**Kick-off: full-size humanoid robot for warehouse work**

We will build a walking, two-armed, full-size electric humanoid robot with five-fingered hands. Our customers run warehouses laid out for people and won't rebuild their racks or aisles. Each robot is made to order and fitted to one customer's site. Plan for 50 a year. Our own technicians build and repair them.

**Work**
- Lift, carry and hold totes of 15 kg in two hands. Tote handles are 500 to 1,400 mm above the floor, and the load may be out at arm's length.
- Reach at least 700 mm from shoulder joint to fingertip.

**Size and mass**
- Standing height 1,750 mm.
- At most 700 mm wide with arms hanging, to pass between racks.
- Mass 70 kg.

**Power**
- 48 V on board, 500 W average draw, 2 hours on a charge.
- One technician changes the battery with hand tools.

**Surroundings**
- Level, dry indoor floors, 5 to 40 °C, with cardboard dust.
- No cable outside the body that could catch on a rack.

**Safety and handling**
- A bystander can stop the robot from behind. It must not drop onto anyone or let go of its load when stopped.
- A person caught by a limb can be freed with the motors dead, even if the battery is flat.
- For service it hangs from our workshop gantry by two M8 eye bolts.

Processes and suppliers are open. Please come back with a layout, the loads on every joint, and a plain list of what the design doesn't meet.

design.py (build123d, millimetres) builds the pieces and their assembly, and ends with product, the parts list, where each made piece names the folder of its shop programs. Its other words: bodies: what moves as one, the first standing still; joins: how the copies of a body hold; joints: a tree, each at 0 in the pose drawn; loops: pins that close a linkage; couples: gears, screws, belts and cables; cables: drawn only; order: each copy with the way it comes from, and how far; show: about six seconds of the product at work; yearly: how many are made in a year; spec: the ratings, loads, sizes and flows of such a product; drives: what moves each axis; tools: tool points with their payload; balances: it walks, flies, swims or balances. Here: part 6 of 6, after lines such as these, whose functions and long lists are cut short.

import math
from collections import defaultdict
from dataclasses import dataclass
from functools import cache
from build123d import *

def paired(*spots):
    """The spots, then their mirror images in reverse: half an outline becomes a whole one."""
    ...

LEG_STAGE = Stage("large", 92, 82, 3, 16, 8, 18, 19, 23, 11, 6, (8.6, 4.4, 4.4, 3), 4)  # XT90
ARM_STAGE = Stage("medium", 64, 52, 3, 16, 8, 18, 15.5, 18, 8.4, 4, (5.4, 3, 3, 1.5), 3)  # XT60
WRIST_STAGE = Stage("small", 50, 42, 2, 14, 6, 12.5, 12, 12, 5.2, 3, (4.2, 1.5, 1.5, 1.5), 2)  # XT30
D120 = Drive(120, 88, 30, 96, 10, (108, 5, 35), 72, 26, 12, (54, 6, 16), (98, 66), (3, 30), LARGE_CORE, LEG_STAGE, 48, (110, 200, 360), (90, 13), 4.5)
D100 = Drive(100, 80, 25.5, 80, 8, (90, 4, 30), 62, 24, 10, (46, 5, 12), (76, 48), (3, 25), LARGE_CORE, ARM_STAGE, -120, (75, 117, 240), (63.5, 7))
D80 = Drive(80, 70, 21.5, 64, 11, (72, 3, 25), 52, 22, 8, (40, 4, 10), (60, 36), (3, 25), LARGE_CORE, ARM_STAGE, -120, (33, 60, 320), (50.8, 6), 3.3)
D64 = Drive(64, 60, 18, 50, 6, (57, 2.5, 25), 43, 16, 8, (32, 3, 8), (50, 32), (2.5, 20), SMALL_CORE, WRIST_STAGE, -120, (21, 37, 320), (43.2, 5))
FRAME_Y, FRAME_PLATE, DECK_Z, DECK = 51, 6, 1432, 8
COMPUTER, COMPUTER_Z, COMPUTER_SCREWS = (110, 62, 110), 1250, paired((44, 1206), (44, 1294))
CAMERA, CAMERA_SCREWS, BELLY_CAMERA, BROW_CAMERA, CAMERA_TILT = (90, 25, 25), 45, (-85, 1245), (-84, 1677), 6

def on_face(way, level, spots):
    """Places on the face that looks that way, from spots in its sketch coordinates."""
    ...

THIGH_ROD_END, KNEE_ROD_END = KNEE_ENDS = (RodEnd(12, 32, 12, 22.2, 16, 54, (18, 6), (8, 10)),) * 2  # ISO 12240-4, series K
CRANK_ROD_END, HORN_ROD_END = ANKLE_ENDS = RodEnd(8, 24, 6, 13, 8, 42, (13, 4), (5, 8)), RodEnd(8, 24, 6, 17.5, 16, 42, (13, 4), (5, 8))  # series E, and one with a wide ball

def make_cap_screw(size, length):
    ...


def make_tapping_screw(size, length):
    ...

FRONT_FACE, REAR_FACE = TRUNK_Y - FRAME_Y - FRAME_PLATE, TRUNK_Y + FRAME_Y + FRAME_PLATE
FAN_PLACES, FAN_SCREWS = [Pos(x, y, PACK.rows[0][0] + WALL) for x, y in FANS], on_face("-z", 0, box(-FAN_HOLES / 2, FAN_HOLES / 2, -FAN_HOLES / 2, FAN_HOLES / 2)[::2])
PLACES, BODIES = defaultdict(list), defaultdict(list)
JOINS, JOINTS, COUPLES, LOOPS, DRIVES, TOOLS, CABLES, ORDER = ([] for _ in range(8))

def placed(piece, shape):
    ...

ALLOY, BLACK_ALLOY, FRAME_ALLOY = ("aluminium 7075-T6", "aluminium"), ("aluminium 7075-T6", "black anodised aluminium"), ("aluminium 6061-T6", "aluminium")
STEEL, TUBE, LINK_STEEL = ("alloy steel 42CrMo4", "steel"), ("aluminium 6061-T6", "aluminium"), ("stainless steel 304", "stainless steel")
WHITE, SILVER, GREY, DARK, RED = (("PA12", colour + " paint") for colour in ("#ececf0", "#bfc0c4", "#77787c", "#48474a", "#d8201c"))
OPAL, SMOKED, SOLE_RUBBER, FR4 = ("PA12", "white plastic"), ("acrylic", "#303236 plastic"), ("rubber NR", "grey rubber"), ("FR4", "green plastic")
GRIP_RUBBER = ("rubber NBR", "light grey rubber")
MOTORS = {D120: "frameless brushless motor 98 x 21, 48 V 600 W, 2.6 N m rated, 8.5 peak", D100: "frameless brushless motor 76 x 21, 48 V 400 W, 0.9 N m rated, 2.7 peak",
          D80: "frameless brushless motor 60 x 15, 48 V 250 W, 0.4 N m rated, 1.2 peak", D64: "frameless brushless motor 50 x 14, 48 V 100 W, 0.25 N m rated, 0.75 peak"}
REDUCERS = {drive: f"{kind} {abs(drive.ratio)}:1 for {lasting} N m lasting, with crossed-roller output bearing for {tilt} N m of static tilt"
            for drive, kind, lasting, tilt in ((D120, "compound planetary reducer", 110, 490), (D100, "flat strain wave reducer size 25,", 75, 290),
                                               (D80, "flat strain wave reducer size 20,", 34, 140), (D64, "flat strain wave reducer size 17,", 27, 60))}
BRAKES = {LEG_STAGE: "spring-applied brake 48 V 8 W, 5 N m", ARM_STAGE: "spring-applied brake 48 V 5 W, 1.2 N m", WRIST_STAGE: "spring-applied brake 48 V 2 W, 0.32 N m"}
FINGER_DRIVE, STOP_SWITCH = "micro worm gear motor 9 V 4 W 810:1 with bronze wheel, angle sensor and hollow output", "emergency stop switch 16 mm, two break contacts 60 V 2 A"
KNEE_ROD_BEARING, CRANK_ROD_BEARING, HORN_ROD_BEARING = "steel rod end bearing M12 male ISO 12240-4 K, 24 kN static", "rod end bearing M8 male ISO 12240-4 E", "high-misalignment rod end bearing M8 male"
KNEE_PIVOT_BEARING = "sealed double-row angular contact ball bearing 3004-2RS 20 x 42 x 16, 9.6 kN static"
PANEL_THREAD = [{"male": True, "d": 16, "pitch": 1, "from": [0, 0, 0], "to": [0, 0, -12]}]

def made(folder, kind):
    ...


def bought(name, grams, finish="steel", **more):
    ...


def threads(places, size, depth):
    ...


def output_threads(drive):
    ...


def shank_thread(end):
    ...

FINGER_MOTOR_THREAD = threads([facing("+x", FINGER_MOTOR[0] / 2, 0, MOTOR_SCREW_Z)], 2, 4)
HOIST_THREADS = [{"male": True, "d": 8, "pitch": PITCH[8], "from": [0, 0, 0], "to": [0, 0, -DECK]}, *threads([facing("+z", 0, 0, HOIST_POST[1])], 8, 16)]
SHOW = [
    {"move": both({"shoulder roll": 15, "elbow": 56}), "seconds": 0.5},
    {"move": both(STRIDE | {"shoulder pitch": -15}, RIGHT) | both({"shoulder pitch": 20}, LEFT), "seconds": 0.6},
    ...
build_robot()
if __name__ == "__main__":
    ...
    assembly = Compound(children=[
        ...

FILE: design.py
        *placed("Cap screw M5x16", make_cap_screw(5, 16)),  # Cap screw M5x16
        *placed("Cap screw M5x25", make_cap_screw(5, 25)),  # Cap screw M5x25
        *placed("Cap screw M5x35", make_cap_screw(5, 35)),  # Cap screw M5x35
        *placed("Cap screw M6x16", make_cap_screw(6, 16)),  # Cap screw M6x16
        *placed("Cap screw M6x50", make_cap_screw(6, 50)),  # Cap screw M6x50
        *placed("Tapping screw 2.2x9.5", make_tapping_screw(2.2, 9.5)),  # Tapping screw 2.2x9.5
        *placed("Tapping screw 2.9x13", make_tapping_screw(2.9, 13)),  # Tapping screw 2.9x13
        *placed("Tapping screw 2.9x16", make_tapping_screw(2.9, 16)),  # Tapping screw 2.9x16
        *placed("Tapping screw 2.9x9.5", make_tapping_screw(2.9, 9.5)),  # Tapping screw 2.9x9.5
    ])

product = {
    "name": "Full-size humanoid robot",
    "yearly": 50,
    "pieces": {
        "Housing 120": made("housing_120", ALLOY),
        "End shield 120": made("end_shield_120", ALLOY),
        "Drive cap 120": made("drive_cap_120", ALLOY),
        "Rotor shaft 120": made("rotor_shaft_120", STEEL),
        "Cable tube 120": made("cable_tube_120", TUBE),

        "Stator 120": bought(MOTORS[D120], 560, "copper"),
        "Magnet ring 120": bought(MOTORS[D120], 75),
        "Reducer ring 120": bought(REDUCERS[D120], 560, "aluminium"),
        "Reducer input 120": bought(REDUCERS[D120], 170),
        "Reducer output 120": bought(REDUCERS[D120], 330, threads=output_threads(D120)),
        "Shaft seal 120": bought(REDUCERS[D120], 2, "black rubber", material="rubber NBR"),
        "Lip seal 120": bought(f"rotary lip seal NBR for a {D120.flange} shaft", 4, "black rubber", material="rubber NBR"),
        "Bus plug 120": bought("keyed plug XT90 90 A with four signal contacts, moulded for the 120 port", 15, "black rubber", material="TPE"),
        "Housing 100": made("housing_100", ALLOY),
        "End shield 100": made("end_shield_100", ALLOY),
        "Drive cap 100": made("drive_cap_100", ALLOY),
        "Pierced cap 100": made("pierced_cap_100", ALLOY),
        "Rotor shaft 100": made("rotor_shaft_100", STEEL),
        "Cable tube 100": made("cable_tube_100", TUBE),
        "Stator 100": bought(MOTORS[D100], 330, "copper"),
        "Magnet ring 100": bought(MOTORS[D100], 50),
        "Reducer ring 100": bought(REDUCERS[D100], 180, "aluminium"),
        "Circular spline 100": bought(REDUCERS[D100], 228),
        "Reducer input 100": bought(REDUCERS[D100], 55),
        "Reducer output 100": bought(REDUCERS[D100], 170, threads=output_threads(D100)),
        "Shaft seal 100": bought(REDUCERS[D100], 2, "black rubber", material="rubber NBR"),
        "Lip seal 100": bought(f"rotary lip seal NBR for a {D100.flange} shaft", 3, "black rubber", material="rubber NBR"),
        "Bus plug 100": bought("keyed plug XT60 60 A with four signal contacts, moulded for the 100 port", 8, "black rubber", material="TPE"),
        "Housing 80": made("housing_80", ALLOY),
        "End shield 80": made("end_shield_80", ALLOY),
        "Drive cap 80": made("drive_cap_80", ALLOY),
        "Rotor shaft 80": made("rotor_shaft_80", STEEL),
        "Cable tube 80": made("cable_tube_80", TUBE),
        "Stator 80": bought(MOTORS[D80], 130, "copper"),
        "Magnet ring 80": bought(MOTORS[D80], 18),
        "Reducer ring 80": bought(REDUCERS[D80], 75, "aluminium"),
        "Circular spline 80": bought(REDUCERS[D80], 125),
        "Reducer input 80": bought(REDUCERS[D80], 35),
        "Reducer output 80": bought(REDUCERS[D80], 105, threads=output_threads(D80)),
        "Shaft seal 80": bought(REDUCERS[D80], 2, "black rubber", material="rubber NBR"),
        "Lip seal 80": bought(f"rotary lip seal NBR for a {D80.flange} shaft", 2, "black rubber", material="rubber NBR"),
        "Bus plug 80": bought("keyed plug XT60 60 A with four signal contacts, moulded for the 80 port", 7, "black rubber", material="TPE"),
        "Housing 64": made("housing_64", ALLOY),
        "End shield 64": made("end_shield_64", ALLOY),
        "Drive cap 64": made("drive_cap_64", ALLOY),
        "Rotor shaft 64": made("rotor_shaft_64", STEEL),
        "Cable tube 64": made("cable_tube_64", TUBE),
        "Stator 64": bought(MOTORS[D64], 80, "copper"),
        "Magnet ring 64": bought(MOTORS[D64], 14),
        "Reducer ring 64": bought(REDUCERS[D64], 68, "aluminium"),
        "Circular spline 64": bought(REDUCERS[D64], 62),
        "Reducer input 64": bought(REDUCERS[D64], 22),
        "Reducer output 64": bought(REDUCERS[D64], 68, threads=output_threads(D64)),
        "Shaft seal 64": bought(REDUCERS[D64], 1, "black rubber", material="rubber NBR"),
        "Lip seal 64": bought(f"rotary lip seal NBR for a {D64.flange} shaft", 1, "black rubber", material="rubber NBR"),
        "Bus plug 64": bought("keyed plug XT30 30 A with four signal contacts, moulded for the 64 port", 2, "black rubber", material="TPE"),
        "Brake large": bought(BRAKES[LEG_STAGE], 200, "blackened steel"),
        "Brake disc large": bought(BRAKES[LEG_STAGE], 28),
        "Brake hub large": bought(BRAKES[LEG_STAGE], 9),
        "Lead bush large": bought("nylon insulating bush for motor leads, large", 0.2, "white plastic", material="PA6"),
        "Driver board large": made("driver_board_large", FR4),
        "Tail bridge large": made("tail_bridge_large", OPAL),
        "Tail tie large": bought("heat-stable cable tie 2.5 wide, large loop", 0.1, "black plastic", material="PA6"),
        "Brake medium": bought(BRAKES[ARM_STAGE], 90, "blackened steel"),
        "Brake disc medium": bought(BRAKES[ARM_STAGE], 8),
        "Brake hub medium": bought(BRAKES[ARM_STAGE], 9),
        "Lead bush medium": bought("nylon insulating bush for motor leads, medium", 0.2, "white plastic", material="PA6"),
        "Driver board medium": made("driver_board_medium", FR4),
        "Tail bridge medium": made("tail_bridge_medium", OPAL),
        "Tail tie medium": bought("heat-stable cable tie 2.5 wide, medium loop", 0.1, "black plastic", material="PA6"),
        "Brake small": bought(BRAKES[WRIST_STAGE], 38, "blackened steel"),
        "Brake disc small": bought(BRAKES[WRIST_STAGE], 5),
        "Brake hub small": bought(BRAKES[WRIST_STAGE], 5),
        "Lead bush small": bought("nylon insulating bush for motor leads, small", 0.2, "white plastic", material="PA6"),
        "Driver board small": made("driver_board_small", FR4),
        "Tail bridge small": made("tail_bridge_small", OPAL),
        "Tail tie small": bought("heat-stable cable tie 2.5 wide, small loop", 0.1, "black plastic", material="PA6"),
        "Rotor encoder ring large": bought("sintered N42SH ring magnet for a rotor encoder, eight poles on its face, large", 14, "blackened steel"),
        "Joint encoder ring large": bought("reflective absolute code disc on an aluminium hub, large", 2, "aluminium"),
        "Encoder cover large": made("encoder_cover_large", LINK_STEEL),
        "Wave spring large": bought("wave spring washer for a 6704 bearing, free height 2, 15 N at 1", 0.3, material="spring steel", flexible=True),
        "Rotor encoder ring small": bought("sintered N42SH ring magnet for a rotor encoder, eight poles on its face, small", 7, "blackened steel"),
        "Joint encoder ring small": bought("reflective absolute code disc on an aluminium hub, small", 2, "aluminium"),
        "Encoder cover small": made("encoder_cover_small", LINK_STEEL),
        "Wave spring small": bought("wave spring washer for a 6702 bearing, free height 2, 15 N at 1", 0.3, material="spring steel", flexible=True),
        "Pelvis plate": made("pelvis_plate", ALLOY),
        "Pelvis web": made("pelvis_web", ALLOY),
        "Waist ring": made("waist_ring", ALLOY),
        "Waist plate": made("waist_plate", ALLOY),
        "Shoulder ring": made("shoulder_ring", ALLOY),
        "Neck deck": made("neck_deck", ALLOY),
        "Knee block": made("knee_block", ALLOY),
        "Toe lug": made("toe_lug", ALLOY),
        "Heel block": made("heel_block", ALLOY),
        "Foot plate": made("foot_plate", ALLOY),
        "Hand fork": made("hand_fork", ALLOY),
        "Ankle cross": made("ankle_cross", STEEL),
        "Front frame": made("front_frame", FRAME_ALLOY),
        "Rear frame": made("rear_frame", FRAME_ALLOY),
        "Neck column": made("neck_column", FRAME_ALLOY),
        "Hip yaw bracket": made("hip_yaw_bracket", ALLOY),
        "Hip roll bracket": made("hip_roll_bracket", ALLOY),
        "Shoulder bracket": made("shoulder_bracket", ALLOY),
        "Elbow bracket": made("elbow_bracket", ALLOY),
        "Wrist fork": made("wrist_fork", ALLOY),
        "Neck bracket": made("neck_bracket", ALLOY),
        "Head cheek": made("head_cheek", ALLOY),
        "Upper arm frame": made("upper_arm_frame", ALLOY),
        "Forearm frame": made("forearm_frame", ALLOY),
        "Wrist frame left": made("wrist_frame_left", ALLOY),
        "Wrist frame right": made("wrist_frame_right", ALLOY),
        "Thigh frame left": made("thigh_frame_left", ALLOY),
        "Thigh frame right": made("thigh_frame_right", ALLOY),
        "Knee drive mount left": made("knee_drive_mount_left", ALLOY),
        "Knee drive mount right": made("knee_drive_mount_right", ALLOY),
        "Knee cheek left": made("knee_cheek_left", ALLOY),
        "Knee cheek right": made("knee_cheek_right", ALLOY),
        "Shank plate left": made("shank_plate_left", ALLOY),
        "Shank plate right": made("shank_plate_right", ALLOY),
        "Knee crank": made("knee_crank", STEEL),
        "Crank cheek": made("crank_cheek", STEEL),
        "Ankle crank": made("ankle_crank", STEEL),
        "Knee rod": made("knee_rod", BLACK_ALLOY),
        "Ankle rod long": made("ankle_rod_long", BLACK_ALLOY),
        "Ankle rod short": made("ankle_rod_short", BLACK_ALLOY),
        "Thigh post": made("thigh_post", ALLOY),
        "Shin post": made("shin_post", ALLOY),
        "Knee axle": made("knee_axle", STEEL),
        "Knee crank pin": made("knee_crank_pin", STEEL),
        "Lever pin": made("lever_pin", STEEL),
        "Ankle crank pin": made("ankle_crank_pin", STEEL),
        "Horn axle": made("horn_axle", STEEL),
        "Knee spacer": made("knee_spacer", STEEL),
        "Knee sleeve": made("knee_sleeve", STEEL),
        "Ball spacer": made("ball_spacer", STEEL),
        "Ball washer": bought("support washer DIN 988 S 12 x 18 x 1.2", 1.3),
        "Axle washer": bought("large washer ISO 7093 8.4 x 24 x 2", 6),
        "Trunnion": made("trunnion", STEEL),
        "Sole": made("sole", SOLE_RUBBER),
        "Finger pad": made("finger_pad", GRIP_RUBBER),
        "Palm grip": made("palm_grip", (GRIP_RUBBER[0], "dark grey rubber")),
        "Finger link": made("finger_link", LINK_STEEL),
        "Knuckle arm": made("knuckle_arm", LINK_STEEL),
        "Camera window": made("camera_window", SMOKED),
        "Chest shell": made("chest_shell", WHITE),
        "Back shell": made("back_shell", WHITE),
        "Battery cover": made("battery_cover", WHITE),
        "Belly panel": made("belly_panel", WHITE),
        "Pelvis shield": made("pelvis_shield", WHITE),
        "Pelvis wing left": made("pelvis_wing_left", WHITE),
        "Pelvis wing right": made("pelvis_wing_right", WHITE),
        "Pelvis back": made("pelvis_back", WHITE),
        "Hip cover": made("hip_cover", WHITE),
        "Thigh shell left": made("thigh_shell_left", WHITE),
        "Thigh shell right": made("thigh_shell_right", WHITE),
        "Thigh back left": made("thigh_back_left", WHITE),
        "Thigh back right": made("thigh_back_right", WHITE),
        "Shin shell left": made("shin_shell_left", WHITE),
        "Shin shell right": made("shin_shell_right", WHITE),
        "Calf cover": made("calf_cover", WHITE),
        "Knee pad left": made("knee_pad_left", WHITE),
        "Knee pad right": made("knee_pad_right", WHITE),
        "Shoe left": made("shoe_left", WHITE),
        "Shoe right": made("shoe_right", WHITE),
        "Shoulder hood left": made("shoulder_hood_left", WHITE),
        "Shoulder hood right": made("shoulder_hood_right", WHITE),
        "Shoulder front left": made("shoulder_front_left", WHITE),
        "Shoulder front right": made("shoulder_front_right", WHITE),
        "Arm shell left": made("arm_shell_left", WHITE),
        "Arm shell right": made("arm_shell_right", WHITE),
        "Arm back left": made("arm_back_left", WHITE),
        "Arm back right": made("arm_back_right", WHITE),
        "Forearm shell left": made("forearm_shell_left", WHITE),
        "Forearm shell right": made("forearm_shell_right", WHITE),
        "Gauntlet left": made("gauntlet_left", WHITE),
        "Gauntlet right": made("gauntlet_right", WHITE),
        "Cheek cap": made("cheek_cap", WHITE),
        "Wrist front left": made("wrist_front_left", WHITE),
        "Wrist front right": made("wrist_front_right", WHITE),
        "Wrist back left": made("wrist_back_left", WHITE),
        "Wrist back right": made("wrist_back_right", WHITE),
        "Palm left": made("palm_left", WHITE),
        "Palm right": made("palm_right", WHITE),
        "Thumb base left": made("thumb_base_left", WHITE),
        "Thumb base right": made("thumb_base_right", WHITE),
        "Phalanx": made("phalanx", WHITE),
        "Helmet": made("helmet", SILVER),
        "Helmet back": made("helmet_back", SILVER),
        "Face shield": made("face_shield", SILVER),
        "Shoulder socket left": made("shoulder_socket_left", SILVER),
        "Shoulder socket right": made("shoulder_socket_right", SILVER),
        "Heel cover": made("heel_cover", SILVER),
        "Arm liner left": made("arm_liner_left", SILVER),
        "Arm liner right": made("arm_liner_right", SILVER),
        "Head frame": made("head_frame", DARK),
        "Neck sleeve": made("neck_sleeve", DARK),
        "Belly frame": made("belly_frame", DARK),
        "Waist sleeve": made("waist_sleeve", DARK),
        "Thigh panel left": made("thigh_panel_left", DARK),
        "Thigh panel right": made("thigh_panel_right", DARK),
        "Knee cushion": made("knee_cushion", DARK),
        "Shoulder cap left": made("shoulder_cap_left", DARK),
        "Shoulder cap right": made("shoulder_cap_right", DARK),
        "Elbow panel left": made("elbow_panel_left", DARK),
        "Elbow panel right": made("elbow_panel_right", DARK),
        "Palm pad left": made("palm_pad_left", DARK),
        "Palm pad right": made("palm_pad_right", DARK),
        "Tongue panel": made("tongue_panel", DARK),
        "Ear trim left": made("ear_trim_left", RED),
        "Ear trim right": made("ear_trim_right", RED),
        "Collar": made("collar", RED),
        "Flank trim left": made("flank_trim_left", RED),
        "Flank trim right": made("flank_trim_right", RED),
        "Armhole trim left": made("armhole_trim_left", RED),
        "Armhole trim right": made("armhole_trim_right", RED),
        "Wing liner left": made("wing_liner_left", RED),
        "Wing liner right": made("wing_liner_right", RED),
        "Knuckle guard left": made("knuckle_guard_left", RED),
        "Knuckle guard right": made("knuckle_guard_right", RED),
        "Ear cover left": made("ear_cover_left", DARK),
        "Ear cover right": made("ear_cover_right", DARK),
        "Flank panel left": made("flank_panel_left", DARK),
        "Flank panel right": made("flank_panel_right", DARK),
        "Thigh outer trim left": made("thigh_outer_trim_left", RED),
        "Thigh outer trim right": made("thigh_outer_trim_right", RED),
        "Thigh inner trim left": made("thigh_inner_trim_left", RED),
        "Thigh inner trim right": made("thigh_inner_trim_right", RED),
        "Calf panel left": made("calf_panel_left", DARK),
        "Calf panel right": made("calf_panel_right", DARK),
        "Calf trim left": made("calf_trim_left", RED),
        "Calf trim right": made("calf_trim_right", RED),
        "Toe cap left": made("toe_cap_left", SILVER),
        "Toe cap right": made("toe_cap_right", SILVER),
        "Shoe trim left": made("shoe_trim_left", RED),
        "Shoe trim right": made("shoe_trim_right", RED),
        "Arm panel left": made("arm_panel_left", DARK),
        "Arm panel right": made("arm_panel_right", DARK),
        "Chest plate": made("chest_plate", WHITE),
        "Light bar": made("light_bar", OPAL),
        "Knee inset": made("knee_inset", RED),
        "Joint disc": made("joint_disc", WHITE),
        "Shoulder collar": made("shoulder_collar", WHITE),
        "Knee cap": made("knee_cap", GREY),
        "Belt front": made("belt_front", WHITE),
        "Belt back": made("belt_back", WHITE),
        "Cuff front": made("cuff_front", WHITE),
        "Cuff back": made("cuff_back", WHITE),
        "Fingertip long": made("fingertip_long", WHITE),
        "Fingertip short": made("fingertip_short", WHITE),
        "Power board": made("power_board", FR4),
        "Hand board": made("hand_board", FR4),
        "Thigh rod end": bought(KNEE_ROD_BEARING, 70, threads=shank_thread(THIGH_ROD_END)),
        "Thigh ball": bought(KNEE_ROD_BEARING, 26),
        "Knee rod end": bought(KNEE_ROD_BEARING, 70, threads=shank_thread(KNEE_ROD_END)),
        "Knee ball": bought(KNEE_ROD_BEARING, 26),
        "Crank rod end": bought(CRANK_ROD_BEARING, 25, threads=shank_thread(CRANK_ROD_END)),
        "Crank ball": bought(CRANK_ROD_BEARING, 4),
        "Horn rod end": bought(HORN_ROD_BEARING, 24, threads=shank_thread(HORN_ROD_END)),
        "Horn ball": bought(HORN_ROD_BEARING, 14),
        "Lock nut M8": {"bought": "ISO4035 M8"},
        "Lock nut M12": {"bought": "ISO4035 M12"},
        "Bearing 3004 inner": bought(KNEE_PIVOT_BEARING, 36),
        "Bearing 3004 outer": bought(KNEE_PIVOT_BEARING, 58),
        "Bearing 6702 inner": bought("sealed thin ball bearing 6702-2RS 15 x 21 x 4", 1.7),
        "Bearing 6702 outer": bought("sealed thin ball bearing 6702-2RS 15 x 21 x 4", 1.7),
        "Bearing 6704 inner": bought("sealed thin ball bearing 6704-2RS 20 x 27 x 4", 3),
        "Bearing 6704 outer": bought("sealed thin ball bearing 6704-2RS 20 x 27 x 4", 3),
        "Ankle bush": bought("flanged steel-backed PTFE-lined bush ISO 3547 12 x 14 x 9, flange 20 x 1", 4),
        "Crank bush": bought("steel-backed PTFE-lined bush ISO 3547 25 x 28 x 10", 9),
        "Finger motor": bought(FINGER_DRIVE, 38, threads=FINGER_MOTOR_THREAD),
        "Thumb motor": bought(FINGER_DRIVE, 38, threads=FINGER_MOTOR_THREAD),
        "Swivel motor": bought(FINGER_DRIVE, 37, threads=FINGER_MOTOR_THREAD),
        "Finger hub": bought(FINGER_DRIVE, 2, "brass"),
        "Knuckle shaft": bought("stainless key steel DIN 6880 5 x 5 x 17", 3.3),
        "Wrist socket": bought("keyed four-pole panel socket 8 mm with pigtail, 60 V 2 A", 0.7, "black plastic", material="PA6"),
        "Wrist plug": bought("keyed four-pole right-angle plug, 60 V 2 A", 1, "black rubber", material="TPE"),
        "Pin 2x10": bought("knurled stainless hinge pin for plastics 2 x 10", 0.25),
        "Pin 2x16": bought("knurled stainless hinge pin for plastics 2 x 16", 0.4),
        "Dowel pin": {"bought": "ISO2338 4x10"},
        "Battery pin": {"bought": "ISO2338 8x24"},
        "Hoist post": bought("steel hexagon standoff M8 x 30, male and female", 31, threads=HOIST_THREADS),
        "Grommet 2": bought("cable grommet for a 16 hole in a 2 wall", 0.8, "black rubber", material="rubber EPDM"),
        "Grommet 8": bought("split cable grommet for a 16 hole in a 8 wall", 0.8, "black rubber", material="rubber EPDM"),
        "Cable bush": bought("nylon cable bush for a 15 hole, 22 long", 1.2, "black plastic", material="PA6"),
        "Insert M4": {"bought": "INSERT M4x8"},
        "Board spacer": bought("aluminium spacer 3.2 x 6 x 8", 0.5, "aluminium"),
        "Camera spacer": bought("aluminium spacer 3.2 x 8 x 40", 5, "aluminium"),
        "Depth camera": bought("stereo depth camera 90 x 25 x 25, USB 5 V 2 W", 72, "aluminium", threads=threads(on_face("-z", 0, paired((CAMERA_SCREWS / 2, 0))), 3, 6)),
        "Inertial unit": bought("six-axis inertial sensor, CAN, 9 to 60 V 0.5 W", 25, "black plastic"),
        "Battery": bought("lithium-ion battery pack 13S5P 48 V 24 Ah in a hard case, with blind-mate plug, protection board, thermistors, switch input, charge port and 80 A fuse", 5600, "black plastic"),
        "Battery dock": bought("floating blind-mate battery socket 60 V 150 A", 35, "black plastic"),
        "Computer": bought("embedded GPU computer with heat sink and fan, 24 to 60 V 60 W", 850, "black paint", threads=threads(on_face("+y", REAR_FACE - FRAME_PLATE, COMPUTER_SCREWS), 3, 7)),
        "Contactor": bought("sealed DC contactor 100 A with precharge and a drop-out delay of 1.5 s, coil 48 V 2 W", 190, "black plastic"),
        "Brake resistor": bought("aluminium-housed braking resistor 4.7 ohm, 500 J a pulse", 35, "aluminium"),
        "Fan": bought("fan 40 x 40 x 20 with threaded corners, 48 V 3 W, 25 m3/h", 32, "black plastic", threads=threads(FAN_SCREWS, 3, 7)),
        "Stop button": bought(STOP_SWITCH, 25, "#d8201c plastic", threads=PANEL_THREAD),
        "Main switch": bought("latching push switch 16 mm, 60 V 1 A", 14, threads=PANEL_THREAD),
        "Charging socket": bought("keyed two-pole charging socket 16 mm, 60 V 7 A", 12, threads=PANEL_THREAD),
        "Release button": bought("recessed hold-to-run push switch 16 mm, 60 V 3 A", 14, threads=PANEL_THREAD),
        "Release socket": bought("supply socket 16 mm with break contact, keyed unlike the charging socket, 60 V 5 A", 12, threads=PANEL_THREAD),
        "Hoist socket": bought("two-pole socket 16 mm for the hoist's hook contact, keyed unlike the other two, 60 V 3 A", 12, threads=PANEL_THREAD),
        "Tilt switch": bought("sealed all-round tilt switch for circuit boards, closed beyond 65 degrees of lean, 60 V 3 A", 14, "black plastic"),
        "Panel nut": bought("ring nut M16x1", 2, "black plastic", threads=[{"male": False, "d": 16, "pitch": 1, "from": [0, 0, 0], "to": [0, 0, 4]}]),
        "Status lamp": bought("white LED bar lamp 24 to 60 V 2 W", 20, "white plastic", threads=threads(on_face("-z", 0, paired((CAMERA_SCREWS / 2, 0))), 3, 6)),
        "Button screw M3x8": {"bought": "ISO7380 M3x8"},
        "Button screw M5x8": {"bought": "ISO7380 M5x8"},
        "Button screw M6x12": {"bought": "ISO7380 M6x12"},
        "Button screw M8x10": {"bought": "ISO7380 M8x10"},
        "Button screw M8x16": {"bought": "ISO7380 M8x16"},
        "Cap screw M2.5x20": {"bought": "ISO4762 M2.5x20"},
        "Cap screw M2.5x25": {"bought": "ISO4762 M2.5x25"},
        "Cap screw M2x14": {"bought": "ISO4762 M2x14"},
        "Cap screw M2x5": {"bought": "ISO4762 M2x5"},
        "Cap screw M3x10": {"bought": "ISO4762 M3x10"},
        "Cap screw M3x14": {"bought": "ISO4762 M3x14"},
        "Cap screw M3x16": {"bought": "ISO4762 M3x16"},
        "Cap screw M3x20": {"bought": "ISO4762 M3x20"},
        "Cap screw M3x25": {"bought": "ISO4762 M3x25"},
        "Cap screw M3x30": {"bought": "ISO4762 M3x30"},
        "Cap screw M3x50": {"bought": "ISO4762 M3x50"},
        "Cap screw M3x8": {"bought": "ISO4762 M3x8"},
        "Cap screw M4x10": {"bought": "ISO4762 M4x10"},
        "Cap screw M4x12": {"bought": "ISO4762 M4x12"},
        "Cap screw M4x16": {"bought": "ISO4762 M4x16"},
        "Cap screw M4x30": {"bought": "ISO4762 M4x30"},
        "Cap screw M5x10": {"bought": "ISO4762 M5x10"},
        "Cap screw M5x12": {"bought": "ISO4762 M5x12"},
        "Cap screw M5x16": {"bought": "ISO4762 M5x16"},
        "Cap screw M5x25": {"bought": "ISO4762 M5x25"},
        "Cap screw M5x35": {"bought": "ISO4762 M5x35"},
        "Cap screw M6x16": {"bought": "ISO4762 M6x16"},
        "Cap screw M6x50": {"bought": "ISO4762 M6x50"},
        "Tapping screw 2.2x9.5": {"bought": "TAPPING 2.2x9.5"},
        "Tapping screw 2.9x13": {"bought": "TAPPING 2.9x13"},
        "Tapping screw 2.9x16": {"bought": "TAPPING 2.9x16"},
        "Tapping screw 2.9x9.5": {"bought": "TAPPING 2.9x9.5"},
    },
    "bodies": BODIES,
    "joins": JOINS,
    "joints": JOINTS,
    "loops": LOOPS,
    "couples": COUPLES,
    "drives": DRIVES,
    "tools": TOOLS,
    # Rails
    #   cells, 48 V 80 A, 160 A for 3 s: the 24 Ah battery behind its own slow fuse and protection board, which the main switch turns on and the charging socket feeds.
    #   Through the dock and 25 mm2 leads they supply the contactor, and also the computer (3 A fuse), the fans (1 A), the stop loop (1 A) and the brakes' release (5 A). The computer keeps the sum within the battery's limit.
    #   bus, 48 V 80 A: behind the contactor. The power board gives each branch a slow fuse, which bears twice its rating for 3 s. With all its motors at rated power, at 42 V and 88%; and at peak,
    #   which is the sum of the bus currents to which its drivers limit themselves at any voltage:
    #     each leg from hip roll down: 62 A, 89 A; 6 mm2 from screw terminals, XT90 (90 A), two 35 A fuses side by side. The knee's board fuses the two ankle drives: 13.5 A, 19 A; 2.5 mm2, XT60, 15 A.
    #     each arm from shoulder roll down: 37 A, 48 A; 2.5 mm2 from screw terminals, XT60 (60 A), two 20 A fuses. The elbow's board fuses wrist and hand: 8.8 A, 12 A; 1 mm2, XT30, 10 A. The last wrist board fuses the hand: 2 A.
    #     waist and both hip yaws: 32.5 A, 39 A; 2.5 mm2, XT60, 35 A fuse. Each shoulder pitch: 10.8 A, 13 A; XT30 at the board, 15 A fuse. Neck: 5.4 A, 7.4 A; 1 mm2, 7 A fuse. Status lamp: 1 A fuse.
    #   release, 48 V 3 A: from the cells ahead of the contactor, or, if the battery is dead, from an outside supply, whose plug in the release socket lifts the cells off. Two hold-to-run buttons on the pack
    #   put it on the release core of arms and neck (1.2 A), or of legs and waist (1.7 A). The line of legs and waist also passes the tilt switch on the power board, closed when the robot lies,
    #   or, side by side with it, the contact in a loaded hoist's hook, whose lead goes into the hoist socket. The motors stay without power.
    #   Above 57 V the power board's chopper puts the braking resistor across the bus (12 A, 690 W), whether the contactor is open or shut.
    #   12 V 0.6 A for the gates, 5 V 50 mA for the joint encoder and 3.3 V 0.6 A for the logic: made on each driver board. 9 V 3 A: a converter on each hand board.
    # Loads and inputs
    #   29 joint motors and their thermistors: the three-phase bridge and an analogue input of the driver board in the same drive, by the stator's lead.
    #   29 brakes: that board's low-side switch, by the brake's lead; they close without power. The release core feeds the coil through a diode and turns on a second switch, without any logic.
    #   58 encoders under those boards: an MA730 reads the rotor's magnet, and an optical iC-PZ the joint's code disc, which at power-up also tells the rotor's quarter turn.
    #   Driver boards: from drive to drive through the hollow shafts. Six CAN buses (two legs, two arms with their shoulders, pelvis, neck) reach the computer in one loom.
    #   120 ohms close each bus on the power board, and across the tail pads of its last driver, where they are not drawn
    #   12 finger motors and their sensors: the hand boards' six bridges and inputs, a six-core lead each; the hand boards end the arms' chains with 120 ohms.
    #   Inertial unit: on the fused pads of the waist's board. Two depth cameras: USB leads from the computer, 5 V 0.7 A each. Two fans: a forked lead from the power board.
    #   Stop button: one contact tells the computer, which sets both feet down and halts; the other breaks the contactor's coil, which cuts the bus 1.5 s later whatever the computer does.
    "cables": CABLES,
    "order": ORDER,
    "show": SHOW,
    "balances": True,
    "spec": {"size": [None, None, 1750], "grams": 70000, "volts": 48, "watts": 500, "run_hours": 2},
}
